**Hand-over note after the visit: supplier of loading units for machine tools**

The customer sells loading units to machine-tool builders, who set them beside their lathes and grinders. He wants a six-axis industrial robot arm, without its control cabinet, 400 a year.

- It carries 7 kg, gripper included, and reaches 920 mm from the base axis to the wrist centre. It repeats within 0.03 mm.
- The base swings at least 300° in all. The three main axes reach 280°/s, the three wrist axes 400°/s.
- It stands upright on a steel table, on four M12 bolts in a 150 mm square. The base, plug included, stays in a strip 220 mm wide, centred on the base axis, and ends within 250 mm behind that axis. Cables and hoses outside don't count.
- At most 55 kg, because the builders lift it in with a light hoist.
- Tool face to ISO 9409-1-31.5-4-M5. Near the wrist the gripper needs two 4 mm air lines and eight wires, two for its 24 V supply and six for signals.
- Coolant mist and swarf: IP65, and no cable or hose along the outside of the arm.
- Supply is single-phase 220 V, 2.3 kW.
- Fences stand close. If the control fails at full speed and load, the base swing must be stopped mechanically within 25° past its working limit.
- Finished machines wait in halls and ships. The arm must know its position after 12 months without power, and after a motor change a fitter must reset it without measuring equipment.

Works cost aim: €8,000 without the cabinet. We build and machine robot arms ourselves. No single tool may cost more than €15,000, and there are two fitters for the whole line.

# The design

**What the load asks of each axis**

1. **Link lengths.** The shoulder axis J2 lies 342 mm above the table and 25 mm ahead of the base axis J1. The upper arm is 430 mm long, and the wrist centre lies 465 mm along and 35 mm beside the elbow axis J3. Reach is 25 + 430 + √(465² + 35²) = 921 mm. The tool face is 80 mm further on.

2. **The worst case is the arm held out level.** At J2 the load alone asks 7 × 9.81 × 0.975 = 67 N m. The arm's own weight brings that to an estimated 148 N m. At J3 the load asks 7 × 9.81 × 0.545 = 37 N m, and about 56 N m with forearm and wrist. At J5 it is 7 × 9.81 × 0.08 = 5.5 N m, plus the wrist.

**Gears without backlash**

3. **Strain-wave reducers on all six axes.** A planetary gearhead costs less, but one arc minute of play at 920 mm is 0.27 mm, nine times the allowed error.

4. **Motors.** Torque is motor torque × ratio × 0.78, capped by the reducer's rating.

| Axis | Motor | Reducer | Rated / peak, N m | Speed |
|---|---|---|---|---|
| J1 | 750 W | size 32, 50:1 | 93 / 279 | 280°/s |
| J2 | 750 W | size 32, 100:1 | 178 / 395 | 280°/s |
| J3 | 400 W | size 25, 80:1 | 79 / 178 | 390°/s |
| J4 | 200 W | size 17, 50:1, belt 30:23 | 21 / 44 | 490°/s |
| J5 | 100 W | size 20, 50:1 | 12 / 37 | 565°/s |
| J6 | 100 W | size 17, 50:1 | 11 / 23 | 720°/s |

At J2 a 50:1 unit would give 93 N m and could not hold the arm for long. An 80:1 unit would give 149 N m, just enough with the load's centre on the tool face. But a gripper's lies beyond it, and 50 mm add 3.4 N m: 151 N m in all. So J2 has a 100:1 unit of the same size, rated at 178 N m, of which the motor could give 186. At its peak the motor could give 3 × 186 = 558 N m, and the hub's screws hold 503, so the J2 drive is set to give 395 N m at most. J1 carries no weight, only inertia. With an estimated 13.6 kg m², its peak torque gives 279 / 13.6 = 20.5 rad/s², or full speed in 0.24 s. Every motor has a brake.

**A way through the middle for the cables**

5. **J1: hollow reducer, motor behind it.** A motor under the reducer would block the harness. Beside it, the 80 mm motor on its 72.5 mm belt centres would reach 112.5 mm from the axis, outside the 110 mm half strip. So it stands upright at the back, and a 1:1 belt drives the hollow shaft. An acetal tube shields the wires from that shaft.

6. **J2: a shoulder with two ears.** A one-sided shoulder saves an ear. But the J2 motor sits straight in its reducer, which leaves no bore, and the cables would have to go round outside. With two ears, the right one takes the torque and the left one carries a hollow steel stub in a ball bearing. The stub's 105 mm bore also lets the motor through, which is 103 mm over its flange corners. Eight M6 screws tie the hub to the right ear. By friction they hold 8 × 8.3 kN × 0.15 × 50.5 mm = 503 N m, against 395 N m peak.

7. **J3: two cheeks, the left one separate.** The reducer's shaft stands 35 mm out of the elbow's right face and has to slide sideways into the right cheek. The gap is only 4 mm wider than the elbow, so the left cheek goes on afterwards, on two dowels and six M6.

8. **J5: bare gears in our own housing.** A housed unit like that of J6 is 26.5 mm long. On the same seat, with the pulley, it would end 65 mm from the middle, and the fork's outside there is at 61 mm. A 14 mm gear set fits, between a turned steel housing and a cap.

9. **Harness.** Each motor has a loom of loose thin wires, 4.5 to 5.5 mm across. Jacketed cable would not take the tight bends in the left ear, where the looms roll in a free loop as J2 turns. Two air tubes and eight tool wires end in fittings below the wrist.

**Stopping a runaway base**

10. **A friction stop.** A fixed pin would stop the arm in almost no distance, and the cast turret would take the blow. Instead a lug on the turret meets a steel block clamped with 34 kN between two faces. It slides at 34 × 0.15 × 2 = 10.2 kN over 30 mm and takes up 306 J. At 380°/s, which the J1 motor could reach, the arm would have an estimated 300 J, and a motor still pushing at its peak adds up to 279 × 0.35 = 98 J. That is 92 J too much. So J1 runs at 280°/s at most, a limit set in its drive, which holds it even when the control fails: 300 × (280 / 380)² + 98 = 261 J. Peak motor torque puts only 3.2 kN on the block, so it stays put in normal use.

**Keeping and resetting the zero**

11. **Two lithium cells** feed the encoders' turn counters: 4.8 Ah / (6 × 60 µA) = 13,300 h, or 18 months. They sit on a plate at the side of the pedestal, and each has its own fuse and diode, so they can be changed one at a time.

12. **Gauge holes.** Each joint has a reamed hole on either side of its seam; at J6 the tool flange's dowel hole serves as the second. A two-pin gauge enters both at one angle only, where the fitter sets the encoder.

**Making 400 a year**

- *Pedestal:* cast iron, round one core. Its weight loads no drive.
- *Links and covers:* A356 aluminium, cast round one core each, with 2 mm left on machined faces. Pressure dies of this size would break the tool limit, and milling from solid would break the cost aim. The cheek covers are one casting used on both sides, and so are the fork covers: 13 castings from 11 patterns, pedestal included.
- *Hub, stubs, J5 housing, J5 shaft, tool flange:* C45 steel, turned. On the stubs and the J5 housing, pilot and bearing surface are cut in one chucking, so they run true.
- *Flat plates, stop and gaskets:* laser-cut, with no tool to pay for. Motor plates are slotted to tension the belts.
- *Pulleys:* turned aluminium. J3 and J5 each use one pulley twice.
- *J2 cable guide:* moulded nylon, in a mould without slides.
- *Bought:* motors, reducers, belts, bearings, seals, connector.

**Assembly for two fitters**

The belt-driven motors get their plate and pulley on the bench and go in as units.

1. Clamp the stop on the pedestal. Bolt the J1 reducer into the turret, set the turret on, then fit pulley, belt and motor from below.
2. Fit the J2 reducer and J3 drive in the upper arm and lower it between the ears. Stub and motor go in from the left, the hub from the right.
3. Build the wrist into the fork, then the forearm onto the elbow, laying each loom toward the base.
4. Slide the elbow into the right cheek. Add the left cheek and its stub.
5. Slide the cable guide over the looms, clamp them and click their contacts into the connector. Close the remaining covers; the elbow's is already on.

**Check against the brief**

| Target | Verdict |
|---|---|
| Reach 920 mm | Met, 921 mm |
| 7 kg | To be tested: J2 needs an estimated 148 of 178 N m with the load's centre on the tool face, and 151 N m with a gripper's 50 mm beyond it |
| Repeats within 0.03 mm | To be tested |
| Swing 300° | Met, 340° |
| 280 and 400°/s | Met by calculation for short moves; slowest axes 280 and 490°/s. J2's reducer then turns at 280 × 100 / 6 = 4,670 of the 4,800 rpm that its grease allows. Lifting the level arm at 280°/s takes 148 × 4.89 / 0.78 = 930 W from the 750 W motor of J2, so not continuously |
| 55 kg | Not shown yet: the estimate of 50 kg leaves only 5 kg, so the castings' weights must be worked out from the model, and the first arm weighed |
| Base strip | Met: 191 mm wide about the axis, 219 mm behind it |
| Table bolts, tool face | Met: four M12 in a 150 mm square; four M5 on a 31.5 mm circle, with a 40 mm pilot |
| Air and signals, nothing outside | Met as far as the outlets below the wrist, missed beyond them: from there the gripper's own lines cross the wrist outside. Will the buyer accept that? Inside, they would need hollow wrist drives, which the model doesn't have |
| IP65 | To be tested |
| 2.3 kW | To be tested: the motors' rated outputs already add up to 2,300 W, so they can't all run at full output together, and the cabinet is set to hold what they draw in all, losses included, to 2.3 kW |
| Stop within 25° | To be tested: at most about 21° by calculation, where the block's stroke ends, with 306 J against 261 J, the motor's push included. That rests on the speed limit in J1's drive and on the clamp's friction, which is still to be measured: it must reach 0.15 × 261 / 306 = 0.13 |
| 12 months without power | Met by calculation, 18 months |
| Zero without measuring equipment | Met, two-pin gauge |
| €8,000 | Not costed; served by shared covers and pulleys, castings without dies, and laser-cut plates. Parts and labour must be added up before release |
| €15,000 per tool | Open: patterns, core boxes and the cable guide's mould have still to be quoted |
| Two fitters | Open: 400 / 2 = 200 arms a year each, so the assembly steps must be timed |

Weak spots, and what each needs:

- The J2 cable loop bends to 11 to 14 mm at the tightest, by estimate, and needs a flex-life test. If wires break, the left ear and its cover must get deeper, for wider bends.
- A full-speed crash dents the turret's lug, so the turret has to be inspected and the block set back.
- The upper arm clears the stop by about 2 mm when it leans right down over the back of the base. Casting tolerances can use that up: they must be added up, and J2's forward range cut if too little is left.
- The aluminium castings can hide shrinkage, so the first from each pattern are X-rayed.

One miss I don't accept: J2 to J6 have software limits only. If the control fails, J2 or J3 can swing the loaded arm on until it hits something, so both need fixed stops with buffers, sized for its energy and the motor's push. J4 would wind up its looms, so it needs a stop too. That energy, the buffers' travel and their place on the castings are still to be worked out. The working ranges of J2 and J3 must shrink by that travel, or the upper arm, leaning right down, strikes the J1 stop. The model doesn't have these stops yet, and they must be in it before release.

design.py (build123d, millimetres) builds the pieces and their assembly, and ends with product, the parts list, where each made piece names the folder of its shop programs. Its other words: bodies: what moves as one, the first standing still; joins: how the copies of a body hold; joints: a tree, each at 0 in the pose drawn; couples: gears, screws, belts and cables; cables: drawn only; order: each copy with the way it comes from, and how far; show: about six seconds of the product at work; stands: false if it is held, hung or bolted down; mounted: what a wall, door or bench holds; carries: the load of its use; yearly: how many are made in a year; spec: the ratings, loads, sizes and flows of such a product; drives: what moves each axis; tools: tool points with their payload. Part 1 of 4:

FILE: design.py
"""Six-axis industrial robot arm, 7 kg at 920 mm.

Each link is drawn upright about its own joint: x across (the belts lie on +x, the harness on -x), -y forward, z along the link.
"""

import functools
import math
from typing import NamedTuple

from build123d import *
from build123d.topology import SkipClean


# ---------------------------------------------------------------- axes
J2_HEIGHT, J2_FORWARD, UPPER_ARM, J4_OFFSET, FOREARM, FLANGE_FACE = 342, 25, 430, 35, 465, 80
POSE = dict(J1=-53, J2=2, J3=0, J4=0, J5=84, J6=0)  # from the arm standing straight up; forward is positive
RANGE = dict(J1=(-170, 170), J2=(-100, 135), J3=(-120, 156), J4=(-200, 200), J5=(-135, 135), J6=(-360, 360))
STOCK = 2  # left on cast faces that are machined; the aluminium castings come heat-treated to T6, which no step lists

# ---------------------------------------------------------------- skins
# A row is one section across the link: (z, half width, y of the front, y of the back, y of the widest line,
# corner radius, crown of front and back, crown of the sides); a crown is half the angle through which that face turns.
TURRET_ROWS = [
    (144, 80.5, -80.5, 80.5, 0, 80, 25, 25), (158, 81, -80.5, 80.5, 0, 78, 25, 25), (180, 84, -80, 80, -1, 64, 21, 22),
    (205, 91, -77, 78, -4, 48, 14, 16), (238, 103, -75, 71, -10, 36, 7, 10), (270, 112, -84, 63, -16, 30, 4, 7),
    (305, 116, -96, 56, -22, 28, 3, 6), (J2_HEIGHT, 117.5, -102, 52, -J2_FORWARD, 27, 3, 6)]
TURRET_FLOOR = [(-112, 116), (-79, 171), (-65, 197), (-53, 218), (-33, 233), (0, 239), (50, 237), (80, 224), (112, 195)]  # (y, z), between the ears
TURRET_DOME = (109, 116)  # over the J1 reducer, where it rises out of that floor at the front: its radius and the height of its centre
ARM_ROWS = [(z, half, -front, back, 0, r, 2, crown) for z, half, front, back, r, crown in (
    (0, 66, 76, 76, 3, 2), (30, 66, 72, 74, 3, 2), (70, 63, 63, 69, 3, 3), (115, 60, 56, 64, 4, 5), (156, 61, 54, 60, 4, 9), (174, 69, 54, 57, 4, 21),
    (189, 86, 54, 55, 4, 41), (206, 101, 54, 54, 4, 47), (225, 109, 55, 55, 4, 43), (253, 111, 56, 56, 5, 28), (300, 112, 58, 58, 5, 26),
    (345, 112, 60, 60, 5, 25), (UPPER_ARM, 111, 60, 60, 5, 23))]  # the cheeks end in parallel flats for the vises
GROOVE_ROWS = [(45, 5, -2), (80, 7, 2), (130, 10, 4), (175, 15, 6), (210, 25, 8), (240, 39, 10), (268, 51, 12), (305, 52, 25)]  # (z, half width, depth)
BRIDGE_TOP = [(-80, 228), (-57, 268), (-33, 296), (0, 307), (33, 296), (57, 268), (80, 228)]  # (y, z), between the cheeks
ELBOW_ROWS = [
    (-58, 59, -46, 72.5, 12, 17, 8, 6), (-45, 63, -55, 80.5, 12, 14, 11, 4), (-25, 65, -62, 87, 12, 12, 14, 3), (0, 65, -65, 90, 12, 12, 16, 3),
    (25, 65, -60, 90, 14, 14, 16, 3), (45, 64, -47, 88, 18, 22, 17, 6), (60, 58, -31, 85, 26, 36, 21, 14), (72, 50, -17, 82, 33, 43, 25, 23),
    (86, 45, -10, 80, J4_OFFSET, 44, 25, 25)]
TAIL_ROWS = [(z, half, front, back, 12, 17, 8, 6) for z, half, front, back in (
    (-69, 30, -22, 32), (-67.5, 43, -32, 47), (-64.5, 53, -39.5, 61), (-61, 57.5, -44, 70), ELBOW_ROWS[0][:4], (-56, 60, -47.5, 74))]
FOREARM_ROWS = [(z, half, -deep, deep, 0, r, crown, flank) for z, half, deep, r, crown, flank in (
    (83, 45, 45, 44.5, 25, 25), (110, 42, 42, 41.5, 25, 25), (150, 40, 40, 39.5, 25, 25), (185, 42, 42, 37, 24, 24), (215, 48, 45, 30, 20, 20),
    (250, 54.5, 49, 21, 13, 15), (290, 59.5, 52, 14, 8, 12), (340, 62.5, 52, 11, 6, 10), (400, 62.5, 48, 9, 4, 9), (FOREARM, 61, 42, 8, 3, 8))]
SCOOP_LEDGE, SCOOP_FLOOR, FORK_ROOT = 280, 27, 396  # the hollow under the wrist, front and back
FLOOR_BLEND, SCOOP_BLEND = 12, 3.5  # into the ears and cheeks, and into the fork's arms
WRIST_ROWS = [(z, half, -deep, deep, 0, r, crown, crown) for z, half, deep, r, crown in (
    (-60, 22, 21, 12, 8), (-56, 26, 25.5, 13, 8), (-40, 27.5, 27.5, 14, 8), (0, 30, 33, 15, 8), (22, 30.5, 32.5, 21, 13), (38, 30.8, 31.2, 27, 20))]


def bow(start, heading, turn, radius):
    """Poles of the cubic that leaves start at heading and turns right through turn, on that radius."""
    way = lambda degrees: Vector(math.cos(math.radians(degrees)), math.sin(math.radians(degrees)))
    end = start + way(heading - turn / 2) * (2 * radius * math.sin(math.radians(turn / 2)))
    arm = 4 / 3 * radius * math.tan(math.radians(turn / 4))
    return [start, start + way(heading) * arm, end - way(heading - turn) * arm, end]


def half_section(row, side):
    """The five edges of a row's front (-1) or back (1) half: side, corner, crown, corner, side."""
    z, half, front, back, mid, r, crown, flank = row
    sa, ca, sb, cb = (f(math.radians(v)) for v in (crown, flank) for f in (math.sin, math.cos))
    wide, deep = half - r * (cb - sa), (back - mid if side > 0 else mid - front) - r * (ca - sb)
    det = sa * sb - (1 - ca) * (1 - cb)
    crown_r, flank_r = (wide * sb - deep * (1 - cb)) / det, (deep * sa - wide * (1 - ca)) / det
    edges, point, heading = [], Vector(-half, 0), 90
    for turn, radius in ((flank, flank_r), (90 - crown - flank, r), (2 * crown, crown_r), (90 - crown - flank, r), (flank, flank_r)):
        poles = bow(point, heading, turn, radius)
        edges.append(Edge.make_bezier(*(Vector(side * p.X, mid + side * p.Y, z) for p in poles)))
        point, heading = poles[-1], heading - turn
    return edges


def eased(rows, step):
    """Rows at even steps, on curves that pass through the given ones and never overshoot them."""
    spans = [math.hypot(b[0] - a[0], max(abs(v - u) for u, v in zip(a[1:4], b[1:4]))) for a, b in zip(rows, rows[1:])]
    rates = [[(v - u) / h for u, v in zip(a, b)] for a, b, h in zip(rows, rows[1:], spans)]
    slopes = [rates[0], *([2 * p * q / (p + q) if p * q > 0 else 0 for p, q in zip(a, b)] for a, b in zip(rates, rates[1:])), rates[-1]]
    out, count = [], max(round(sum(spans) / step), 5)
    for i in range(count + 1):
        s, k = i * sum(spans) / count, 0
        while k < len(spans) - 1 and s > spans[k]:
            s, k = s - spans[k], k + 1
        t, h = s / spans[k], spans[k]
        out.append([(1 + 2 * t) * (1 - t) ** 2 * a + t * (1 - t) ** 2 * h * p + t * t * (3 - 2 * t) * b + t * t * (t - 1) * h * q
                    for a, b, p, q in zip(rows[k], rows[k + 1], slopes[k], slopes[k + 1])])
    return out


def inset(rows, wall, least=3):
    """The rows of the room behind a wall of that thickness."""
    out = []
    for k, (z, half, front, back, mid, r, crown, flank) in enumerate(rows):
        a, b = rows[max(k - 1, 0)], rows[min(k + 1, len(rows) - 1)]
        across, ahead, behind = (wall * math.hypot(1, (b[i] - a[i]) / (b[0] - a[0])) for i in (1, 2, 3))
        out.append((z, half - across, front + ahead, back - behind, mid, max(r - max(across, ahead, behind), least), crown, flank))
    return out


def skin(rows, barrels=(), step=16):
    """A smooth solid through the rows. barrels: the ends (0, -1) that close round an axis along x; the others are flat."""
    rows = eased(rows, step)
    for end in barrels:
        rows[end][2] = 2 * rows[end][4] - rows[end][3]
    wires = [Wire(half_section(row, -1) + half_section(row, 1)) for row in rows]
    faces = [f for f in Solid.make_loft(wires).faces() if f.bounding_box(optimal=False).size.Z > 1]
    for end in (0, -1):
        axis = Axis((0, rows[end][4], rows[end][0]), (1 if end else -1, 0, 0))
        faces += [Face.revolve(edge, 180, axis) for edge in half_section(rows[end], 1)] if end in barrels else [Face(wires[end])]
    return Solid(Shell(faces)).fix()


def block(x0, x1, y0, y1, z0, z1):
    return Solid.make_box(x1 - x0, y1 - y0, z1 - z0, Plane((x0, y0, z0)))


def across(x, y=0, z=0, way=1):
    """The plane at x that looks along +x (way 1) or -x (way -1); its first axis is way * y, its second z."""
    return Plane((x, y, z), x_dir=(0, way, 0), z_dir=(way, 0, 0))


def drum(d, x0, x1, y=0, z=0):
    return Solid.make_cylinder(d / 2, abs(x1 - x0), across(min(x0, x1), y, z))


def post(d, z0, z1, x=0, y=0):
    return Solid.make_cylinder(d / 2, z1 - z0, Plane((x, y, z0)))


def groove(side=-1, sunk=0):
    """The Y-shaped hollow along the upper arm's front or back, which the folded forearm lies in."""
    outer, wires = eased(ARM_ROWS, 2), []
    for z, half, depth in eased(GROOVE_ROWS, 16):
        face = abs(min(outer, key=lambda row: abs(row[0] - z))[2 if side < 0 else 3])
        half, lip = half + 0.6 * sunk, face - sunk - 0.35 * depth
        points = [Vector(x, side * y, z) for x, y in ((-half - 8, face + 12), (-half, lip), (0, face - sunk - depth), (half, lip), (half + 8, face + 12))]
        wires.append(Wire([Edge.make_line(*points[:2]), Edge.make_three_point_arc(*points[1:4]), Edge.make_line(*points[3:]), Edge.make_line(points[4], points[0])]))
    return Solid.make_loft(wires)


def slot(half, floor, top, blend=0):
    """The gap between two ears: half wide to each side, from a floor through the points (y, z) up to top. blend: the radius on which the floor runs up into the ears."""
    wide = half + blend / 6
    points = [Vector(-wide, y, z) for y, z in floor]
    ends = [points[-1], Vector(-wide, floor[-1][0], top), Vector(-wide, floor[0][0], top), points[0]]
    gap = Solid.extrude(Face(Wire([Edge.make_spline(points), *(Edge.make_line(a, b) for a, b in zip(ends, ends[1:]))])), (2 * wide, 0, 0))
    return gap.fillet(blend, gap.edges().filter_by(GeomType.BSPLINE)) & block(-half, half, -200, 200, 0, top + 1) if blend else gap


# ---------------------------------------------------------------- holes, seats and lands
PITCH = {3: 0.5, 4: 0.7, 5: 0.8, 6: 1, 8: 1.25, 10: 1, 12: 1.75}
CLEAR = {3: 3.4, 4: 4.5, 5: 5.5, 6: 6.6, 8: 9, 12: 13.5}
HEAD = {3: 5.5, 4: 7, 5: 8.5, 6: 10, 8: 13, 12: 18}
LEAD_IN, EDGE_BREAK = 0.5, 0.4
PLAY, TIGHT = 0.04, 0.03  # PLAY comes off pilots and spigots, and is the bond line round a bearing; a dowel is TIGHT in its hole
WIDE_PLAY = 0.1  # the same for the large seats of J2
GASKET, SQUEEZED = 1, 0.8  # nitrile sheet under covers and plates
FOAM, SHIM = 1.5, (3.1, 6, 1)  # the fork covers overhang their screws, so they lie on foam, with a DIN 988 shim under each screw
MACHINED = []  # the features of the piece that is being built, as the shop cuts them


def level(z, x=0, y=0, way=1):
    """The plane at z that looks up (way 1) or down (way -1); its first axis is way * x, its second y."""
    return Plane((x, y, z), x_dir=(way, 0, 0), z_dir=(0, 0, way))


def spots(plane, points):
    return [Plane(plane.from_local_coords(p), plane.x_dir, plane.z_dir) for p in points]


def polar(d, angles):
    return [(d / 2 * math.cos(math.radians(a)), d / 2 * math.sin(math.radians(a))) for a in angles]


def circle(d, count):
    """A bolt circle that is symmetric about both axes, with no hole on either."""
    return polar(d, [(k + 0.5) * 360 / count for k in range(count)])


def mirrored(points):
    return [(way * u, v) for u, v in points for way in ((1, -1) if u else (1,))]


def corners(u, v):
    return mirrored([(u, v), (u, -v)])


def turned(profile):
    """A solid of revolution about z from (radius, z) corners."""
    return Solid.revolve(Face(Wire.make_polygon([(r, 0, z) for r, z in profile])), 360, Axis.Z)


def cut(places, profile):
    tool = turned(profile)
    add([place.location * tool for place in places], mode=Mode.SUBTRACT, clean=False)


def seat(plane, d, depth, fit=True, above=8, lead=LEAD_IN):
    """A round recess below the plane: H7 with a lead-in if it fits something."""
    r, lead = d / 2, lead * fit
    mouth = [(r, -lead), (r + lead, 0), (r + lead, 0.01), (0, 0.01)] if lead else [(r, above), (0, above)]
    cut([plane], [(0, -depth), (r, -depth), *mouth])
    MACHINED.append(dict(kind="seat", plane=plane, d=d, depth=depth, fit=fit, lead=lead, above=0 if lead else above))


def land(plane, outline, above=8):
    """A flat face: all that stands on the plane within the outline is cut away."""
    add(Solid.extrude(plane.location * outline, plane.z_dir * above), mode=Mode.SUBTRACT, clean=False)
    MACHINED.append(dict(kind="land", plane=plane, outline=outline, above=above))


def spigot(plane, d, height, lead, shoulder):
    """A round boss below the plane, cut to size with a lead-in; the shoulder round it is faced that wide."""
    r = d / 2
    cut([plane], [(r - lead, 0.01), (r - lead, 0), (r, -lead), (r, -height), (r + shoulder, -height), (r + shoulder, 0.01)])
    MACHINED.append(dict(kind="spigot", plane=plane, d=d, depth=height, lead=lead))


def channel(plane, d, inner, depth, lead=0, inner_lead=0):
    """A ring-shaped recess below the plane, between two diameters; either wall may have a lead-in."""
    wall = lambda r, c: [(r + c, 0.01), *[(r + c, 0), (r, -abs(c))] * bool(c), (r, -depth)]
    cut([plane], [*wall(d / 2, lead), *wall(inner / 2, -inner_lead)[::-1]])
    MACHINED.append(dict(kind="channel", plane=plane, d=d, inner=inner, depth=depth, lead=lead, inner_lead=inner_lead))


def o_ring_groove(plane, bore, cord):
    """In a face; it squeezes the ring by a fifth and is three quarters filled."""
    channel(plane, bore + 2 * round(1.35 * cord, 1), bore, 0.8 * cord)


def well(plane, side, r, depth):
    """A square pocket below the plane, milled out of a cored one."""
    add(prism(plane.offset(-depth), panel(-side / 2, side / 2, -side / 2, side / 2, r), depth + 0.01), mode=Mode.SUBTRACT, clean=False)
    MACHINED.append(dict(kind="well", plane=plane, side=side, r=r, depth=depth))


def tapped(places, size, depth, through=False):
    r, core, drill = size / 2, (size - PITCH[size]) / 2, depth + 2.5 * PITCH[size]
    end = [(0, -depth - 0.01), (r, -depth - 0.01)] if through else [(0, -drill - 0.6 * core), (core, -drill), (core, -depth), (r, -depth)]
    cut(places, [*end, (r, 0.01), (0, 0.01)])
    MACHINED.append(dict(kind="tap", places=places, size=size, depth=depth, through=through))


def drilled(places, d, depth, reamed=False, blind=False, above=0.01):
    cut(places, [(0, -depth - 0.3 * d * blind), (d / 2, -depth), (d / 2, above), (0, above)])
    MACHINED.append(dict(kind="ream" if reamed else "drill", places=places, d=d, depth=depth, blind=blind, above=above))


def sunk(places, d, above):
    """Counterbores or spot faces whose floors lie at the places."""
    cut(places, [(0, 0), (d / 2, 0), (d / 2, above), (0, above)])
    MACHINED.append(dict(kind="sink", places=places, d=d, above=above))


def chamfered(places, d):
    """The mouths of holes that a hand meets."""
    r, c = d / 2, EDGE_BREAK
    cut(places, [(0, -c), (r, -c), (r + c, 0), (r + c, 0.01), (0, 0.01)])
    MACHINED.append(dict(kind="countersink", places=places, d=d))


def broken(plane, within=None, inside=False):
    """The outline of the land in that plane is broken, all round or within a face; inside: the outline of its recess too. The break is not drawn"""
    MACHINED.append(dict(kind="edge", plane=plane, within=within, inside=inside))


def broken_mouth(plane, d):
    """The same where a round recess, with its floor on the plane, runs out in a crowned skin."""
    MACHINED.append(dict(kind="mouth", plane=plane, d=d))


def offcut(plane, outline, within, depth):
    return less(prism(plane.offset(-depth), within, 3 * depth), prism(plane.offset(-2 * depth), outline, 5 * depth))


def trimmed(plane, outline, within, depth):
    """Within a face, a rim is cut back to the outline, down to that depth below the plane."""
    add(offcut(plane, outline, within, depth), mode=Mode.SUBTRACT, clean=False)
    MACHINED.append(dict(kind="trim", plane=plane, outline=outline, within=within, depth=depth))


# Each joint has a reamed hole on either side of its seam. A two-pin gauge goes into both at one angle only, where the encoder is set:
# J2 at -10 degrees, the others at 0. At J6 one lies in the adapter's back, clear of the fork, and the second pin takes the flange's dowel hole.
ZERO_PIN, ZERO_DEPTH, ZERO_EDGE = 3, 4, 3.5


def zero_hole(plane, radius, angle):
    """It points at the plane's axis, from that angle."""
    out = Vector(*polar(2, [angle])[0])
    drilled([Plane(plane.location * Plane(out * radius, z_dir=out).location)], ZERO_PIN, ZERO_DEPTH, reamed=True, blind=True, above=2)


def panel(u0, u1, v0, v1, r=10.5):
    """A rectangle with round corners, as a face."""
    face = Face.make_rect(u1 - u0, v1 - v0, Plane(((u0 + u1) / 2, (v0 + v1) / 2, 0)))
    return face.fillet_2d(r, face.vertices())


def disc(d, u=0, v=0):
    return Face(Wire.make_circle(d / 2, Plane((u, v, 0))))


def prism(plane, outline, height):
    return Solid.extrude(plane.location * outline, plane.z_dir * height)


def tapered(plane, outline, height, draft=1.2):
    return Solid.extrude_taper(plane.location * outline, plane.z_dir * height, draft)


def less(solid, *others):
    """The solid without the others, which are taken away in turn (a list at one stroke); loose crumbs are dropped."""
    with SkipClean():
        for other in others:
            solid = solid.cut(*other) if isinstance(other, list) else solid.cut(other)
            solid = max(Compound(solid).solids() if isinstance(solid, list) else solid.solids(), key=lambda s: len(s.faces()))
    return solid


# ---------------------------------------------------------------- bought units
# Motors and reducers are builds for robot makers: their lengths, the reducers' bolt circles and the seals' sizes are estimates
# Windings, brake springs, encoder boards, teeth and rollers are drawn as plain rings
class Motor(NamedTuple):
    watts: int
    frame: float
    pilot: float
    circle: float
    screw: int
    flange: float
    length: float
    shaft: float
    stick_out: float
    key: float
    tap: int  # in the shaft's end
    grams: int
    lead: float = 0  # in place of a socket, a flying lead leaves its side this far behind the face
    seal: tuple = ()  # where its face is the wall of a grease room: the oil seal on its shaft
    o_ring: tuple = ()  # and the bore and cord of the ring under its flange

    @property
    def tap_depth(self):
        return 2 * self.tap + 1

    @property
    def holes(self):
        return circle(self.circle, 4)

    @property
    def name(self):
        return f"AC servo motor {self.watts} W 220 V, 3000 to 6000 rpm, {self.frame} frame, with {'shaft oil seal, ' * bool(self.seal)}24 V brake and 23-bit absolute encoder"


MOTOR_750 = Motor(750, 80, 70, 90, 5, 8, 110, 19, 21, 6, 6, 3000)
MOTOR_400 = Motor(400, 60, 50, 70, 4, 7, 108, 14, 19, 5, 5, 1700)
MOTOR_200 = Motor(200, 60, 50, 70, 4, 7, 88, 14, 19, 5, 5, 1300)
MOTOR_100 = Motor(100, 40, 30, 45, 3, 5, 88, 8, 17, 3, 3, 650)
MOTOR_J2, MOTOR_J6 = MOTOR_750._replace(lead=17, seal=(19, 30, 5), o_ring=(73, 1.5)), MOTOR_100._replace(seal=(8, 16, 4), o_ring=(33, 1.5))
GUIDE_SCREWS, GUIDE_THREAD = polar(69, (225, 315)), 7  # the J2 brake has two M3 holes for the cable guide
SOCKET_BACK = 34  # from the face of a 40 frame to the middle of its socket
MOTOR_PILOT, BRAKE_LENGTH, ENCODER_LENGTH, KEY_HEIGHT = 2.5, 22, 18, {6: 2.5, 5: 2, 3: 1.2}  # keys to DIN 6885


def motor_can(m, top, length):
    """The motor's section, with its corners hollowed for the screws."""
    with BuildPart() as can:
        with BuildSketch(Plane.XY.offset(top)):
            Rectangle(m.frame, m.frame)
            with PolarLocations(m.circle / 2 + 10, 4, 45):
                SlotCenterToCenter(20, HEAD[m.screw] + 2.5, mode=Mode.SUBTRACT)
            Circle(0.585 * m.frame, mode=Mode.INTERSECT)
        extrude(amount=-length)
    return can.part


@functools.cache
def motor_stator(m):
    back = m.length - BRAKE_LENGTH - ENCODER_LENGTH
    with BuildPart() as stator:
        with BuildSketch():
            Rectangle(m.frame, m.frame)
            Circle(m.circle / 2 + 1.3 * m.screw, mode=Mode.INTERSECT)
            with Locations(*m.holes):
                Circle(CLEAR[m.screw] / 2, mode=Mode.SUBTRACT)
        extrude(amount=-m.flange)
        add(motor_can(m, -m.flange, back - m.flange))
        add(post(m.pilot - PLAY, 0, MOTOR_PILOT))
        add([post(m.shaft + 0.06, -back, MOTOR_PILOT), post(0.5 * m.frame + 1, 6 - back, -m.flange - 2)], mode=Mode.SUBTRACT)
        if m.frame == 40:  # its keyed socket lies flush in the side
            add(block(-6, 6, m.frame / 2 - 3, m.frame, -SOCKET_BACK - 5, 5 - SOCKET_BACK), mode=Mode.SUBTRACT)
        if m.seal:
            add(post(m.seal[1], MOTOR_PILOT - m.seal[2], MOTOR_PILOT), mode=Mode.SUBTRACT)
        if m.lead:
            add(block(-5, 5, m.frame / 2 - 1, m.frame / 2 + 9, -m.lead, -m.flange - 1))
    return stator.part


@functools.cache
def motor_brake(m):
    top = BRAKE_LENGTH + ENCODER_LENGTH - m.length
    with BuildPart() as brake:
        add(motor_can(m, top, BRAKE_LENGTH))
        add([post(m.shaft + 0.6, top - BRAKE_LENGTH, top), post(0.6 * m.frame + 1, top - 8.3, top - 3.7)], mode=Mode.SUBTRACT)
        if m.lead:
            plain_holes(GUIDE_SCREWS, 3, top - BRAKE_LENGTH, top - BRAKE_LENGTH + GUIDE_THREAD)
    return brake.part


@functools.cache
def motor_encoder(m):
    top = ENCODER_LENGTH - m.length
    with BuildPart() as encoder:
        add(post(0.72 * m.frame, -m.length, top))
        if m.frame > 40 and not m.lead:  # keyed socket for power, brake and encoder
            add(block(-8, 8, 0, m.frame / 2 - 1, 2 - m.length, top))
        add(post(0.5 * m.frame + 2, top - 10, top), mode=Mode.SUBTRACT)
    return encoder.part


def shaft_key(d, key, z0, z1):
    return block(0, d / 2 + KEY_HEIGHT[key], -key / 2 + 0.015, key / 2 - 0.015, z0, z1)


@functools.cache
def motor_rotor(m):
    r, back, end = m.shaft / 2 - 0.01, BRAKE_LENGTH + ENCODER_LENGTH - m.length, ENCODER_LENGTH - m.length
    with BuildPart() as rotor:
        add(turned([(0, m.stick_out), (r - 0.5, m.stick_out), (r, m.stick_out - 0.5), (r, -m.flange - 2.1), (m.frame / 4, -m.flange - 2.1), (m.frame / 4, back + 6.1),
                    (r, back + 6.1), (r, back - 4), (0.3 * m.frame, back - 4), (0.3 * m.frame, back - 8), (r, back - 8), (r, end - 4), (m.frame / 4, end - 4),
                    (m.frame / 4, end - 6), (0, end - 6)]))
        add(shaft_key(m.shaft, m.key, MOTOR_PILOT + 2, m.stick_out - 1))
        plain_holes([(0, 0)], m.tap, m.stick_out - m.tap_depth, m.stick_out)
    return rotor.part


class Hat(NamedTuple):
    """A strain-wave unit whose input passes through its fixed face, at z = 0; the wide flange is the output."""
    size: int
    ratio: int
    body: float
    pilot: float
    fixed: list
    flange: float
    under: float
    face: float
    boss: float
    out: list
    screw: int
    shaft: float
    bore: float
    stick_out: float
    o_ring: tuple  # bore and cord; it lies in the fixed face, outside the screws
    grams: tuple


class Cup(NamedTuple):
    """A strain-wave unit that is held by its flange, at z = 0; the output face looks along +z."""
    size: int
    ratio: int
    flange: float
    span: tuple
    fixed: list
    screw: int
    rear: tuple
    body: float
    output: float
    face: float
    recess: float
    out: list
    out_screw: int
    out_depth: float
    proud: float  # the output face, beyond the housing's nose
    root: float  # the cup ends here, and the output's bearing begins
    wave: float
    motor: Motor
    setback: float  # the face of the motor, which drives it directly, lies this far below z = 0
    grams: tuple

    @property
    def shaft_end(self):
        return self.motor.stick_out - self.setback

    @property
    def web(self):
        """The floor of the wave generator's bore, which a screw draws onto the end of the motor's shaft."""
        return 2 * self.motor.tap // 3


class GearSet(NamedTuple):
    """The three gears of a flat-cup strain-wave drive, without housing or bearing. The flexspline's boss stands on z = 0, and its cup opens toward +z."""
    size: int
    ratio: int
    outside: float
    length: float
    ring: float  # the circular spline's thickness
    fixed: list
    cup: float
    boss: float
    bore: float
    floor: float  # the boss's thickness
    out: list
    dowel: list
    grams: tuple


HUB_SCREWS = polar(70, (-37, 0, 37, 143, 180, 217))
FLANGE_SCREWS = polar(30, (75, 105, 165, 195, 255, 285))
REDUCER_1 = Hat(32, 50, 112, 80, circle(98, 12), 142, 20, 31, 90, circle(130, 12), 5, 52, 36, 17, (105, 1.5), (1090, 990, 680))
REDUCER_2 = Cup(32, 100, 138, (0, 12), circle(125, 12), 6, (100, 4), 113, 90, 47, 40, HUB_SCREWS, 8, 12, 3, 34, 80, MOTOR_J2, 14, (1990, 690, 510))
REDUCER_3 = Hat(25, 80, 86, 40, circle(74, 12), 107, 16, 24, 66, circle(97, 12), 4, 14, 0, 27, (80, 1), (550, 470, 260))
REDUCER_4 = Hat(17, 50, 62, 44, circle(52, 8), 80, 20, 28, 56, circle(72, 12), 3, 34, 21, 15.5, (57, 1), (320, 260, 220))
# The fork has no room for a housed unit, so J5 is a flat-cup component set (CSD-20-2A: 70 across, 14 long) in a housing that the maker turns.
# J6 is a housed flat-cup unit (CSD-17-2UH: 62 across, 26.5 long).
REDUCER_5 = GearSet(20, 50, 70, 14, 6, circle(62, 12), 51, 32, 16, 3, polar(23, range(40, 360, 40)), polar(23, [0]), (70, 20, 40))
REDUCER_6 = Cup(17, 50, 62, (0, 14), circle(56, 8), 3, (48, 2), 49.5, 38, 24.5, 12, FLANGE_SCREWS, 3, 6, 1, 12, 42, MOTOR_J6, 11.5, (260, 130, 70))
HAT_PILOT, HAT_BOSS, HAT_THREAD, GAP, LIP = 3, 5, 2.2, 0.05, 0.3  # LIP: how far a seal is pressed on its track


def reducer_name(u):
    if isinstance(u, GearSet):
        return f"strain wave reducer size {u.size}, {u.ratio}:1, flat-cup component set, {u.outside} x {u.length}, with keyed and dished wave generator"
    kind = "flat-cup direct-drive" if u is REDUCER_6 else "direct-drive" if isinstance(u, Cup) else "hollow" if u.bore else "input-shaft"
    return f"strain wave reducer size {u.size}, {u.ratio}:1, {kind} unit with crossed-roller bearing and seal"


def end_screws(u):
    """Tapped holes in the end of a hollow input shaft, and round the bore of the output."""
    return circle((u.shaft + u.bore) / 2, 4)


def plain_holes(points, d, z0, z1):
    add([post(d, z0, z1, x, y) for x, y in points], mode=Mode.SUBTRACT)


@functools.cache
def hat_parts(size):
    u = next(u for u in (REDUCER_1, REDUCER_3, REDUCER_4) if u.size == size)
    r, s, wave, race, top = u.body / 2, u.shaft / 2, round(0.36 * u.body), u.under + 4, u.face + HAT_BOSS
    bore, cord = u.o_ring
    with BuildPart() as spline:
        add(turned([(s + GAP, -HAT_PILOT), (u.pilot / 2 - PLAY / 2, -HAT_PILOT), (u.pilot / 2 - PLAY / 2, 0), (bore / 2, 0), (bore / 2, 0.8 * cord), (bore / 2 + 1.3 * cord, 0.8 * cord),
                    (bore / 2 + 1.3 * cord, 0), (r, 0), (r, race - 1.2), (r + 1.2, race), (r, race + 1.2), (r, race + 2), (wave + 1, race + 2), (wave + 1, 2.5), (s + GAP, 2.5)]))
        plain_holes(u.fixed, u.screw, 0, HAT_THREAD * u.screw)
    with BuildPart() as flex:
        inner = u.bore / 2 - 0.4 if u.bore else 0
        add(turned([(r + 1.6, u.under), (u.flange / 2, u.under), (u.flange / 2, u.face), (u.boss / 2 - PLAY / 2, u.face), (u.boss / 2 - PLAY / 2, top), (inner, top),
                    (inner, u.face - 1), (wave + GAP, u.face - 1), (wave + GAP, 4), (wave + 0.9, 4), (wave + 0.9, race + 2.1), (r + GAP, race + 2.1), (r + GAP, race + 1.25),
                    (r + 1.3, race), (r + GAP, race - 1.25), (r + GAP, u.under + 2), (r + 1.6, u.under + 2)]))
        plain_holes(u.out, CLEAR[u.screw], u.under, u.face)
        if u.bore:
            plain_holes(end_screws(u), 3, top - 5.5, top)
    with BuildPart() as generator:
        add(turned([(u.bore / 2, -u.stick_out), (s - 0.01, -u.stick_out), (s - 0.01, 2.6), (s + 2, 2.6), (s + 2, 4), (wave, 4), (wave, 4 + u.size / 3), (s, 4 + u.size / 3),
                    (s, u.face - 1.1), (u.bore / 2, u.face - 1.1)]))
        if u.bore:
            plain_holes(end_screws(u), 3, -u.stick_out, 8 - u.stick_out)
        else:
            add(shaft_key(u.shaft, 5, 1 - u.stick_out, -11))
    seal = turned([(r - LIP, u.under), (r + 1.6, u.under), (r + 1.6, u.under + 2), (r - LIP, u.under + 2)])
    return spline.part, flex.part, generator.part, seal


@functools.cache
def cup_parts(size):
    u = next(u for u in (REDUCER_2, REDUCER_6) if u.size == size)
    (rear, deep), (low, high), r, s, wave = u.rear, u.span, u.output / 2, u.motor.shaft / 2, u.wave / 2
    end, root, nose = low - deep, u.root, u.face - u.proud
    race, shelf, top = nose - 3.4, root + (0.1 if wave > r else -0.1), end + 1 + u.size / 3
    access, hole, hub_top = HEAD[u.motor.tap] / 2 + 1, CLEAR[u.motor.tap] / 2, u.shaft_end + u.web  # the wave generator's screw goes in through the output
    with BuildPart() as spline:
        add(turned([(rear / 2 - PLAY / 2, end), (rear / 2 - PLAY / 2, low), (u.flange / 2, low), (u.flange / 2, high), (u.body / 2 - PLAY / 2, high), (u.body / 2 - PLAY / 2, nose),
                    (r + 2, nose), (r + 2, nose - 2), (r + GAP, nose - 2), (r + GAP, race + 1.25), (r + 1.3, race), (r + GAP, race - 1.25), (r + GAP, shelf), (wave + 1, shelf), (wave + 1, end)]))
        plain_holes(u.fixed, CLEAR[u.screw], low, high)
    with BuildPart() as flex:
        add(turned([(wave + GAP, root - 0.8), (wave + GAP, end + 1), (wave + 0.9, end + 1), (wave + 0.9, root), (r - 0.02, root), (r - 0.02, race - 1.2), (r + 1.2, race),
                    (r - 0.02, race + 1.2), (r - 0.02, u.face), (u.recess / 2, u.face), (u.recess / 2, u.face - 4), (access, u.face - 4), (access, root - 0.8)]))
        plain_holes(u.out, u.out_screw, u.face - u.out_depth, u.face)
    with BuildPart() as generator:
        add(turned([(s, end - 1), (s + 5, end - 1), (s + 5, end + 1), (wave, end + 1), (wave, top), (s + 5, top), (s + 5, hub_top), (hole, hub_top), (hole, u.shaft_end), (s, u.shaft_end)]))
        add(block(0, s + KEY_HEIGHT[u.motor.key] + 0.2, -u.motor.key / 2, u.motor.key / 2, end - 1, u.shaft_end), mode=Mode.SUBTRACT)
    seal = turned([(r - LIP, nose - 2), (r + 2, nose - 2), (r + 2, nose), (r - LIP, nose)])
    return spline.part, flex.part, generator.part, seal


SET_HUB, SET_DOWEL, SET_WALL = (3, 9.4), 4, 0.5  # where the hub of the J5 wave generator begins and ends; the dowel in the boss; the cup's wall


@functools.cache
def set_parts():
    u, s, (low, high) = REDUCER_5, MOTOR_100.shaft / 2, SET_HUB
    r, teeth, web = u.cup / 2 - GAP, u.length - u.ring, u.floor + 4.5  # the web passes over the heads of the output screws
    with BuildPart() as spline:
        add(turned([(r + GAP, teeth), (u.outside / 2 - PLAY / 2, teeth), (u.outside / 2 - PLAY / 2, u.length), (r + GAP, u.length)]))
        plain_holes(u.fixed, CLEAR[3], teeth, u.length)
    with BuildPart() as flex:
        add(turned([((u.bore + PLAY) / 2, 0), (u.boss / 2, 0), (u.boss / 2, u.floor - SET_WALL), (r, u.floor - SET_WALL), (r, u.length), (r - SET_WALL, u.length),
                    (r - SET_WALL, u.floor), ((u.bore + PLAY) / 2, u.floor)]))
        plain_holes(u.out, CLEAR[4], 0, u.floor)
        plain_holes(u.dowel, SET_DOWEL + 0.02, 0, u.floor)
    with BuildPart() as generator:
        wave = r - SET_WALL - GAP
        add(turned([(s, low), (s + 3, low), (s + 3, web), (13, web), (13, teeth + 0.5), (wave, teeth + 0.5), (wave, u.length - 0.5), (11, u.length - 0.5), (11, web + 1.5),
                    (s + 1.2, web + 1.5), (s + 1.2, high), (s, high)]))
        add(block(0, s + KEY_HEIGHT[MOTOR_100.key] + 0.2, -MOTOR_100.key / 2, MOTOR_100.key / 2, low, high), mode=Mode.SUBTRACT)
    return spline.part, flex.part, generator.part


@functools.cache
def screw(size, length, button=False):
    """ISO 4762, or ISO 7380 with a button head."""
    r, tip, rim = size / 2, min(0.12 * size, 0.6), (0.95 if size < 6 else 0.875) * size
    shank = [(0, -length), (r - tip, -length), (r, tip - length), (r, 0)]
    head = [(rim, 0), (rim, 0.08 * size), (rim - 0.09 * size, 0.22 * size), (0.39 * size, 0.55 * size)] if button else [
        (HEAD[size] / 2, 0), (HEAD[size] / 2, 0.9 * size), (0.45 * HEAD[size], size)]
    with BuildPart() as part:
        add(turned([*shank, *head, (0, head[-1][1])]))
        with BuildSketch(Plane.XY.offset(head[-1][1])):
            RegularPolygon((0.31 if button else 0.4) * size, 6, major_radius=False)
        extrude(amount=-(0.33 if button else 0.55) * size, mode=Mode.SUBTRACT)
    return part.part


@functools.cache
def ring(bore, outside, width):
    return turned([(bore / 2, 0), (outside / 2, 0), (outside / 2, width), (bore / 2, width)])


@functools.cache
def bearing_rings(bore, outside, width):
    """Inner and outer ring of a bearing; its balls or rollers and its seals are drawn with the outer."""
    r, w = bore / 2 + 0.16 * (outside - bore), width
    inner = turned([(bore / 2, 0), (r, 0), (r, 0.3 * w), (r - 0.7, w / 2), (r, 0.7 * w), (r, w), (bore / 2, w)])
    outer = turned([(outside / 2, 0), (outside / 2, w), (r + GAP, w), (r + GAP, 0.7 * w), (r + GAP - 0.7, w / 2), (r + GAP, 0.3 * w), (r + GAP, 0)])
    return inner, outer


def shaft_seal(bore, outside, width):
    """Its closed side lies on z = 0."""
    r, rim = bore / 2, outside / 2
    s, w = rim - r, width
    return turned([(r - LIP, 0.45 * w), (r + 0.25 * s, 0), (rim, 0), (rim, w), (rim - 0.2 * s, w), (rim - 0.2 * s, 0.3 * w), (r + 0.35 * s, 0.3 * w), (r + 0.25 * s, 0.85 * w), (r - LIP, 0.7 * w)])


@functools.cache
def dowel(d, length):
    return turned([(0, 0), (d / 2 - 0.6, 0), (d / 2, 0.6), (d / 2, length - 0.6), (d / 2 - 0.6, length), (0, length)])


@functools.cache
def set_screw(size, length):
    return turned([(0, -length), (0.38 * size, -length), (size / 2, 0.12 * size - length), (size / 2, 0), (size / 4, 0), (size / 4, -1.5), (0, -1.5)])


# ---------------------------------------------------------------- belt stages, HTD 5M
BELT_PITCH, PITCH_LINE, BELT_BACK, TOOTH_DEPTH, TOOTH_GAP = 5, 0.57, 1.7, 2.2, 3.2


class Stage(NamedTuple):
    motor: Motor
    driver: int
    driven: int
    belt: int
    width: float
    rim: float

    @property
    def teeth_width(self):
        return self.width + 1

    @property
    def centres(self):
        free = self.belt - BELT_PITCH * (self.driver + self.driven) / 2
        return (free + math.sqrt(free ** 2 - 2 * (BELT_PITCH * (self.driven - self.driver) / math.pi) ** 2)) / 4


STAGE_1, STAGE_3 = Stage(MOTOR_750, 38, 38, 335, 12, 1.5), Stage(MOTOR_400, 30, 30, 500, 12, 1.5)
STAGE_4, STAGE_5 = Stage(MOTOR_200, 23, 30, 225, 9, 1.5), Stage(MOTOR_100, 20, 20, 350, 6, 1)  # at J4 each rim clears the other pulley by 2.4
PULLEY_RECESS, PULLEY_HEADS, PULLEY_RIM = 2, 3.5, 2.5


def tip_radius(teeth):
    return teeth * BELT_PITCH / (2 * math.pi) - PITCH_LINE


def pulley_profile(stage, teeth, hollow=None):
    """The turned blank: teeth from z = 0 up, the rim below; on a hollow shaft it has a pilot recess and room for the screw heads."""
    r, w, rim, c = tip_radius(teeth), stage.teeth_width, stage.rim, 0.3
    outside = [(r + PULLEY_RIM, -rim), (r + PULLEY_RIM, 0), (r, 0), (r, w - c), (r - c, w)]
    if not hollow:
        s = stage.motor.shaft / 2
        return [*outside, (s + c, w), (s, w - c), (s, c - rim), (s + c, -rim)]
    s, b, floor = hollow.shaft / 2, hollow.bore / 2, PULLEY_RECESS - rim
    return [*outside, (s, w), (s, w - PULLEY_HEADS), (b, w - PULLEY_HEADS), (b, floor), (s + 0.01, floor), (s + 0.01, c - rim), (s + c, -rim)]


def set_screw_size(stage):
    return 3 if stage.motor.key == 3 else 4


def pulley(stage, teeth, hollow=None):
    r, w, m = tip_radius(teeth), stage.teeth_width, stage.motor
    with BuildPart() as wheel:
        add(turned(pulley_profile(stage, teeth, hollow)))
        with BuildSketch():
            with PolarLocations(r - TOOTH_DEPTH + TOOTH_GAP / 2 + 1, teeth):
                SlotCenterToCenter(2, TOOTH_GAP)
        extrude(amount=w, mode=Mode.SUBTRACT)
        if hollow:
            drilled(spots(level(w - PULLEY_HEADS), end_screws(hollow)), CLEAR[3], w + stage.rim - PULLEY_HEADS - PULLEY_RECESS + 0.01)
        else:
            add(block(0, m.shaft / 2 + KEY_HEIGHT[m.key] + 0.3, -m.key / 2, m.key / 2, -stage.rim, w), mode=Mode.SUBTRACT)
            tapped([across(r, 0, w / 2)], set_screw_size(stage), r - m.shaft / 2 - KEY_HEIGHT[m.key] - 0.3, through=True)
    return wheel.part


def make_j1_motor_pulley():
    return pulley(STAGE_1, STAGE_1.driver)


def make_j1_hollow_pulley():
    return pulley(STAGE_1, STAGE_1.driven, REDUCER_1)


def make_j3_pulley():
    return pulley(STAGE_3, STAGE_3.driver)


def make_j4_motor_pulley():
    return pulley(STAGE_4, STAGE_4.driver)


def make_j4_hollow_pulley():
    return pulley(STAGE_4, STAGE_4.driven, REDUCER_4)


def make_j5_pulley():
    return pulley(STAGE_5, STAGE_5.driver)


def belt(stage):
    """The driven pulley lies at the origin, the motor's on +x. Only the belt's back is drawn, on the tips of the teeth."""
    with BuildPart() as band:
        with BuildSketch():
            for grow, mode in ((BELT_BACK, Mode.ADD), (0.02, Mode.SUBTRACT)):
                big, small = tip_radius(stage.driven) + grow, tip_radius(stage.driver) + grow
                s = (big - small) / stage.centres
                a, b = Vector(s * big, big * math.sqrt(1 - s * s)), Vector(stage.centres + s * small, small * math.sqrt(1 - s * s))
                c, d = Vector(b.X, -b.Y), Vector(a.X, -a.Y)
                add(Face(Wire([Edge.make_line(d, c), Edge.make_three_point_arc(c, (stage.centres + small, 0), b), Edge.make_line(b, a), Edge.make_three_point_arc(a, (-big, 0), d)])), mode=mode)
        extrude(amount=stage.width)
    return band.part


class Plate(NamedTuple):
    """A motor plate: it slides along its y on four slots to tension the belt."""
    motor: Motor
    thickness: float
    outline: list
    slots: list
    screw: int


PLATE_1 = Plate(MOTOR_750, 5, [(36, -41), (52, -32), (52, 32), (36, 41)], corners(46, 23), 5)
PLATE_3 = Plate(MOTOR_400, 4, [(27, -31), (43, -20), (43, 20), (27, 31)], corners(38, 12), 4)
PLATE_4 = Plate(MOTOR_200, 4, [(29, -30), (29, -12), (40, -9), (40, 30)], mirrored([(35.5, -1), (35.5, 21)]), 4)
PLATE_5 = Plate(MOTOR_100, 3, [(16, -35), (21, -22), (21, 22), (16, 35)], corners(9, 28), 3)
SLOT_TRAVEL = 3


def motor_plate(p):
    with BuildPart() as plate:
        with BuildSketch() as flat:
            Polygon(*p.outline, *[(-u, v) for u, v in p.outline[::-1]], align=None)
            fillet(flat.vertices(), 2)
            Circle(p.motor.pilot / 2 + 0.1, mode=Mode.SUBTRACT)
            with Locations(*p.slots):
                SlotCenterToCenter(SLOT_TRAVEL, CLEAR[p.screw], 90, mode=Mode.SUBTRACT)
        extrude(amount=p.thickness)
        tapped(spots(level(p.thickness), p.motor.holes), p.motor.screw, p.thickness, through=True)
    return plate.part


def make_j1_motor_plate():
    return motor_plate(PLATE_1)


def make_j3_motor_plate():
    return motor_plate(PLATE_3)


def make_j4_motor_plate():
    return motor_plate(PLATE_4)


def make_j5_motor_plate():
    return motor_plate(PLATE_5)


# ---------------------------------------------------------------- hollow stubs and cable tubes
class Stub(NamedTuple):
    """It carries the second side of a joint: a flange on z = 0, a pilot through the wall, then the journal of a shaft seal and a floating ball bearing."""
    bearing: tuple
    seal: float  # its width; the diameters are the bearing's
    flange: float
    thickness: float
    pilot: float
    wall: float
    length: float
    bore: float
    holes: list
    screw: int
    play: float = PLAY
    seat_play: float = PLAY
    gap: float = 2  # between the two links

    @property
    def seat(self):
        """Diameter and depth of the seat in the next link."""
        return self.bearing[1] + self.seat_play, self.length - self.wall - self.gap


STUB_2 = Stub((110, 140, 16), 8, 123, 4, 111, 8, 34, 105, circle(117, 12), 3, 0.16, WIDE_PLAY)  # its bearing centres it before the screws are tightened
STUB_3 = Stub((40, 52, 7), 5, 64, 4, 44, 10, 23, 33, circle(55, 4), 4)
STUB_5 = Stub((30, 37, 4), 4, 58, 3, 43, 6, 15.5, 25, circle(51, 4), 3, gap=1.5)


def stub_profile(s):
    r, p, b, c = s.bearing[0] / 2 - 0.005, (s.pilot - s.play) / 2, s.bore / 2, LEAD_IN
    step = [(p, c - s.wall), (p - c, -s.wall), (r, -s.wall)] if p - c > r else [(p, p - r - s.wall), (r, -s.wall)]
    return [(b + 1, s.thickness), (s.flange / 2 - c, s.thickness), (s.flange / 2, s.thickness - c), (s.flange / 2, 0), (p, 0), *step,
            (r, c - s.length), (r - c, -s.length), (b + 1, -s.length), (b, 1 - s.length), (b, s.thickness - 1)]


def stub(s):
    with BuildPart() as sleeve:
        add(turned(stub_profile(s)))
        drilled(spots(level(s.thickness), s.holes), CLEAR[s.screw], s.thickness)
    return sleeve.part


def make_j2_stub():
    return stub(STUB_2)


def make_j3_stub():
    return stub(STUB_3)


def make_j5_stub():
    return stub(STUB_5)


def bush(s):
    """A nylon liner; its barb snaps into the chamfer at the far end of the stub's bore."""
    b, top, end = s.bore / 2, s.thickness, -s.length
    return turned([(b - 1, top + 1), (b + 2, top + 1), (b + 2, top), (b - 0.02, top), (b - 0.02, end + 0.95), (b + 0.5, end + 0.45), (b + 0.5, end + 0.2), (b - 0.4, end - 0.7), (b - 1, end)])


LOOM, TOOL_LOOM, AIR_TUBE = dict(J1=5.5, J2=5.5, J3=5, J4=5, J5=4.5, J6=4.5), 3.5, 4  # across the lines of the harness
GUIDE_D, GUIDE_LIP, GUIDE_WALL, GUIDE_PLATE, GUIDE_PLAY, GUIDE_DRAFT = STUB_2.bore - 1.2, 120, 1.2, 1.5, 0.3, 0.6
GUIDE_NOSE, GUIDE_MOUTH, BRAKE_BACK = -35, -79, ENCODER_LENGTH - MOTOR_J2.length  # z as on the J2 motor
GUIDE_ROOT, CHANNEL_HALF, CHANNEL_FLOOR, TIE = GUIDE_MOUTH + GUIDE_PLATE, 25.5, MOTOR_J2.frame / 2 + GUIDE_PLAY + GUIDE_WALL, (3.6, 1.2)


def cropped(r, half, front, back):
    """A disc with flats: half to each side, at y = front and at y = back."""
    with BuildSketch() as outline:
        Circle(r)
        with Locations((0, (front + back) / 2)):
            Rectangle(2 * half, back - front, mode=Mode.INTERSECT)
    return outline.face()


def round_brake(gap):
    flat = MOTOR_J2.frame / 2 + gap
    return cropped(0.585 * MOTOR_J2.frame + gap, flat, -flat, flat)


def guide_hollows():
    """The pocket for the motor's brake, and the channel for the harness."""
    return (tapered(level(GUIDE_ROOT, way=-1), round_brake(GUIDE_PLAY), GUIDE_ROOT - BRAKE_BACK, GUIDE_DRAFT),
            tapered(level(GUIDE_MOUTH), cropped(GUIDE_D / 2 - GUIDE_WALL, CHANNEL_HALF, CHANNEL_FLOOR, GUIDE_D), GUIDE_NOSE - GUIDE_MOUTH, GUIDE_DRAFT))


def make_j2_cable_guide():
    """A sleeve that is screwed to the J2 motor and turns with it inside the stub. The harness lies in its closed channel and touches nothing that moves against it.
    A lip covers the stub's edge and screws; behind it a tie round the cup clamps the lines on the channel's floor."""
    lip, length, back = GUIDE_LIP / 2, GUIDE_NOSE - GUIDE_ROOT, BRAKE_BACK - GUIDE_PLATE
    with BuildPart() as guide:
        add(turned([(0, GUIDE_ROOT), (lip, GUIDE_ROOT), (lip, GUIDE_MOUTH + 0.7), (lip - 0.7, GUIDE_MOUTH), (0, GUIDE_MOUTH)]))
        add(tapered(level(GUIDE_ROOT), disc(GUIDE_D), length, GUIDE_DRAFT))
        add(tapered(level(GUIDE_MOUTH, way=-1), round_brake(GUIDE_PLAY + GUIDE_WALL), GUIDE_MOUTH - back, GUIDE_DRAFT))
        room = cropped(GUIDE_D / 2 - GUIDE_WALL, GUIDE_D, -GUIDE_D, CHANNEL_FLOOR - GUIDE_WALL + 0.5)
        add([tapered(level(GUIDE_NOSE, way=-1), room, length, GUIDE_DRAFT), *guide_hollows()], mode=Mode.SUBTRACT)
        plain_holes([(0, 0)], 0.72 * MOTOR_J2.frame + 1, back, BRAKE_BACK)
        plain_holes(GUIDE_SCREWS, CLEAR[3], back, BRAKE_BACK)
    return guide.part


def guide_tie():
    """It lies on three sides of the guide's cup, and arches over the lines on the fourth."""
    r, flat, (width, thickness) = GUIDE_D / 2 - GUIDE_WALL - 0.5, CHANNEL_FLOOR, TIE
    arch = LOOM["J2"] + (CHANNEL_HALF + thickness) ** 2 / LOOM["J2"]
    centre = flat + LOOM["J2"] - arch / 2
    with BuildPart() as tie:
        with BuildSketch():
            add(cropped(r + thickness, flat + thickness, -flat - thickness, GUIDE_D) & disc(arch + 2 * thickness, 0, centre))
            with Locations((0, -flat - 2.5)):
                Rectangle(6, 4)
            add(cropped(r, flat, -flat, GUIDE_D) & disc(arch, 0, centre), mode=Mode.SUBTRACT)
        extrude(amount=width)
    return tie.part


CLIP_BAND, CLIP_EAR, CLIP_WIDTH = 1.5, 2, 10


def clip_hole(bore):
    """From the middle of a P-clip's loop to its screw."""
    return bore / 2 + CLIP_BAND + CLIP_WIDTH / 2


def clip_on(screw_seat, bore):
    """Where a P-clip lies whose screw stands on that seat."""
    return spots(screw_seat, [(-clip_hole(bore), 0)])[0]

def p_clip(bore):
    """A rubber-lined clip on z = 0, round a bundle that runs along y; its ear points to +x."""
    r = bore / 2 + CLIP_BAND
    with BuildPart() as clip:
        with BuildSketch(Plane.XZ):
            with Locations((0, r + 0.1)):
                Circle(r)
            Rectangle(clip_hole(bore) + CLIP_WIDTH / 2, CLIP_EAR, align=Align.MIN)
            with Locations((0, r + 0.1)):
                Circle(bore / 2, mode=Mode.SUBTRACT)
        extrude(amount=CLIP_WIDTH / 2, both=True)
        add(post(CLEAR[3], 0, CLIP_EAR, clip_hole(bore)), mode=Mode.SUBTRACT)
    return clip.part


TUBE_FLANGE, TUBE_WALL, TUBE_LENGTH = 3, 1.5, {32: 76, 17: 66}


def tube_profile(u):
    r, length = u.bore / 2 - 0.5, TUBE_LENGTH[u.size]
    return [(r - 1, TUBE_FLANGE), (u.shaft / 2 + 1, TUBE_FLANGE), (u.shaft / 2 + 1, 0), (r, 0), (r, 0.3 - length), (r - 0.3, -length),
            (r - 1, -length), (r - TUBE_WALL, 1 - length), (r - TUBE_WALL, TUBE_FLANGE - 1)]


def cable_tube(u):
    with BuildPart() as tube:
        add(turned(tube_profile(u)))
        drilled(spots(level(TUBE_FLANGE), end_screws(u)), CLEAR[3], TUBE_FLANGE)
    return tube.part


def make_j1_cable_tube():
    return cable_tube(REDUCER_1)


def make_j4_cable_tube():
    return cable_tube(REDUCER_4)


# ---------------------------------------------------------------- pedestal
FOOT_HALF, FOOT_HEIGHT, FOOT_BOLTS, FOOT_BOLT_LENGTH = 91, 16, corners(75, 75), 30
FOOT_DOWELS = [(82, 50), (-82, -50)]  # for locating pins
PEDESTAL_TOP, COLUMN, BOX_HALF, BOX_BACK = 145, 165, 61, 131
COLUMN_ROOM, BOX_ROOM, CEILING, NECK, DECK_UNDER, DECK_TOP = 146, 53.5, 139.5, 120, 146, 154
J1_MOTOR_FACE, J1_TEETH = 116, 124.5
SIDE_FACE, SIDE_PLATE, SIDE_SCREWS, PORTS = across(-87, 10, 66, -1), (78, 92, 3), corners(34, 41), [(0, -27), (0, 0), (0, 27)]
REAR_FACE, REAR_PLATE, REAR_SCREWS = Plane((0, BOX_BACK, 72), x_dir=(-1, 0, 0), z_dir=(0, 1, 0)), (104, 104, 4), corners(46, 47)
BOTTOM_FACE, BOTTOM_PLATE, BOTTOM_SCREWS = level(6, way=-1), 2, mirrored([*polar(154, (-60, 0)), (58.5, 66), (58.5, 112)])
STOP_FACE, STOP_DOWELS, STOP_PIN, STOP_BOSS = level(PEDESTAL_TOP, 0, 116), mirrored([(18, 0)]), 12, 20  # behind the turret, about the clamp screw
STOP_STROKE, STOP_END, STOP_FRONT, STOP_BACK, STOP_THICK = 30, 10, 21, 19, 8  # the block's travel either way, and its metal round the slot
STOP_NOSE, STOP_HALF, STOP_CAP, STOP_WASHER = 33.5, 6, (60, 30, 3), (13, 29, 3)
STOP_SWEEP, STOP_BEVEL = 141, 4  # the block's rear corners are cut to this radius about J1, and bevelled
STOP_TIGHT, STOP_PLAY, LUG_HALF, LUG_TIP = 0.02, 0.4, 8, 93  # iron bears less interference than aluminium
J1_ZERO = (80, 30)  # radius and angle of the zero holes
J1_LEDGE = level(J1_MOTOR_FACE + PLATE_1.thickness, 0, STAGE_1.centres, -1)
CELL_CLIPS, SIDE_WINDOW, REAR_WINDOW = mirrored([(21.5, 0)]), panel(-31, 31, -39, 39, 9), panel(-44, 44, -41, 41, 8)
CELL_SOCKETS = mirrored([(20, -32.5)])  # under the cells, so that they are changed at the side plate
EARTH, CELL_PLUGS = (-37, 20), [(-15, 6), (15, 6)]  # the board's plugs are JST PH
BACKUP_PLUGS = {axis: (7.5 * (2.5 - k), -7) for k, axis in enumerate(("J1", "J2", "J3", "J4", "J5", "J6"))}  # one for each encoder
CONNECTOR, CONNECTOR_SCREWS, BOARD, BOARD_SIZE, BOARD_SCREWS = (0, -12), corners(41.5, 16), (0, 26), (60, 22, 1.6), mirrored([(25.5, 0)])  # Han 10 B housing


def keyhole(d, half, back, r):
    """The plan of the column and the box behind it."""
    with BuildSketch() as outline:
        Circle(d / 2)
        add(panel(-half, half, 0, back, r))
        fillet([v for v in outline.vertices() if abs(math.hypot(v.X, v.Y) - d / 2) < 0.01 and v.Y > 20], 6)
    return outline.face()


@functools.cache
def pedestal_outside():
    base, side = level(-STOCK), SIDE_FACE.origin
    with BuildPart() as body:
        add(tapered(base, panel(-FOOT_HALF, FOOT_HALF, -FOOT_HALF, FOOT_HALF, 16), FOOT_HEIGHT + STOCK, 2))
        add(tapered(base, panel(-BOX_HALF - 7, BOX_HALF + 7, 0, BOX_BACK + 5, 12), FOOT_HEIGHT + STOCK, 2))
        add(tapered(level(0), disc(COLUMN), PEDESTAL_TOP + STOCK, 1))
        box = tapered(level(0), panel(-BOX_HALF, BOX_HALF, 0, BOX_BACK + 4, 9), PEDESTAL_TOP - 0.5, 1)
        add(box.fillet(5, box.edges().group_by(Axis.Z)[-1]))
        pad = tapered(level(0), panel(side.X - 3, -50, side.Y - 44, side.Y + 44, 4.5), side.Z + 50, 1)
        add(pad.fillet(2, pad.edges().group_by(Axis.Z)[-1]))
        add(tapered(STOP_FACE.offset(-2), panel(-32, 32, 2 - STOP_FRONT, 14, 4), 2 + STOCK, 2))
        add(tapered(level(PEDESTAL_TOP - 1), disc(NECK + 2 * STOCK + 1), DECK_TOP + STOCK + 1 - PEDESTAL_TOP, 2))
    return body.part


@functools.cache
def pedestal_hollows():
    """The room for the J1 motor and the harness, and its mouths."""
    room = prism(level(-20), keyhole(COLUMN_ROOM, BOX_ROOM, BOX_BACK - 7, 6), CEILING + 20).fuse(post(108, 100, DECK_UNDER - STOCK))
    ledges = [prism(level(J1_LEDGE.origin.Z - STOCK, way * 49, STAGE_1.centres), panel(-10, 10, -31, 31, 5), 30) for way in (1, -1)]
    stop_boss = prism(STOP_FACE.offset(-STOP_BOSS), panel(-30, 30, -9, 15, 4), STOP_BOSS)
    return [less(room, *ledges, stop_boss), post(REDUCER_1.pilot - 2 * STOCK, 120, DECK_TOP + 15),
            prism(SIDE_FACE.offset(-40), SIDE_WINDOW, 50), prism(REAR_FACE.offset(-15), REAR_WINDOW, 25)]


@functools.cache
def pedestal_casting():
    return less(pedestal_outside(), *pedestal_hollows())


def make_pedestal():
    u, deck, foot = REDUCER_1, level(DECK_TOP), spots(level(FOOT_HEIGHT - 1), FOOT_BOLTS)
    with BuildPart() as pedestal:
        add(pedestal_casting(), clean=False)
        land(level(0, way=-1), panel(-110, 110, -110, 155), STOCK + 1)
        drilled(spots(level(0, way=-1), FOOT_BOLTS), CLEAR[12], FOOT_HEIGHT + 0.01)
        drilled([level(0, x, y, -1) for x, y in FOOT_DOWELS], 8, FOOT_HEIGHT + 0.01, reamed=True)
        chamfered(spots(level(0, way=-1), FOOT_BOLTS), CLEAR[12])
        chamfered([level(0, x, y, -1) for x, y in FOOT_DOWELS], 8)
        land(BOTTOM_FACE, keyhole(164, 64, BOX_BACK - 1, 10.5), BOTTOM_FACE.origin.Z)
        broken(level(0, way=-1), inside=True)
        tapped(spots(BOTTOM_FACE, BOTTOM_SCREWS), 4, 7)
        land(level(DECK_UNDER, way=-1), disc(107.6), STOCK + 0.5)
        land(J1_LEDGE, panel(0.2 - BOX_ROOM, BOX_ROOM - 0.2, -42, 42), STOCK + 0.5)
        tapped(spots(J1_LEDGE, PLATE_1.slots), PLATE_1.screw, 10.5)
        land(deck, disc(NECK + 30), STOCK + 1)
        spigot(deck, NECK, DECK_TOP - PEDESTAL_TOP, 1.5, 20.2)
        broken(level(PEDESTAL_TOP), panel(-110, 110, -110, 52))
        seat(deck, u.pilot, DECK_TOP - DECK_UNDER + 0.5)
        drilled(spots(deck, u.fixed), CLEAR[u.screw], DECK_TOP - DECK_UNDER + 0.01)
        sunk(foot, 22, 2)
        land(STOP_FACE, panel(-75, 75, -STOP_NOSE, 35), STOCK + 0.5)
        tapped([STOP_FACE], 12, STOP_BOSS, through=True)
        drilled(spots(STOP_FACE, STOP_DOWELS), STOP_PIN - STOP_TIGHT, STOP_BOSS + 0.01, reamed=True)
        zero_hole(level(PEDESTAL_TOP - ZERO_EDGE), *J1_ZERO)
        land(SIDE_FACE, panel(-60, 60, -47, 65), 4)
        tapped(spots(SIDE_FACE, SIDE_SCREWS), 4, 8)
        land(REAR_FACE, panel(-75, 75, -53, 85), 5)
        tapped(spots(REAR_FACE, REAR_SCREWS), 4, 7.5, through=True)
    return pedestal.part


def gasket(outline, screws, hole, opening=None, thickness=GASKET):
    with BuildPart() as sheet:
        with BuildSketch():
            add(outline)
            if opening:
                add(opening, mode=Mode.SUBTRACT)
            with Locations(*screws):
                Circle(hole / 2, mode=Mode.SUBTRACT)
        extrude(amount=thickness)
    return sheet.part


def plate_outline(width, height, thickness):
    return panel(-width / 2, width / 2, -height / 2, height / 2, 5)


def bottom_outline():
    return keyhole(163, 63.5, BOX_BACK - 1.5, 10.5)


def make_bottom_gasket():
    return gasket(bottom_outline(), BOTTOM_SCREWS, CLEAR[4], keyhole(COLUMN_ROOM, BOX_ROOM, BOX_BACK - 7, 6))


def make_side_gasket():
    return gasket(plate_outline(*SIDE_PLATE), SIDE_SCREWS, CLEAR[4], SIDE_WINDOW)


def make_connector_gasket():
    return gasket(plate_outline(*REAR_PLATE), REAR_SCREWS, CLEAR[4], REAR_WINDOW)
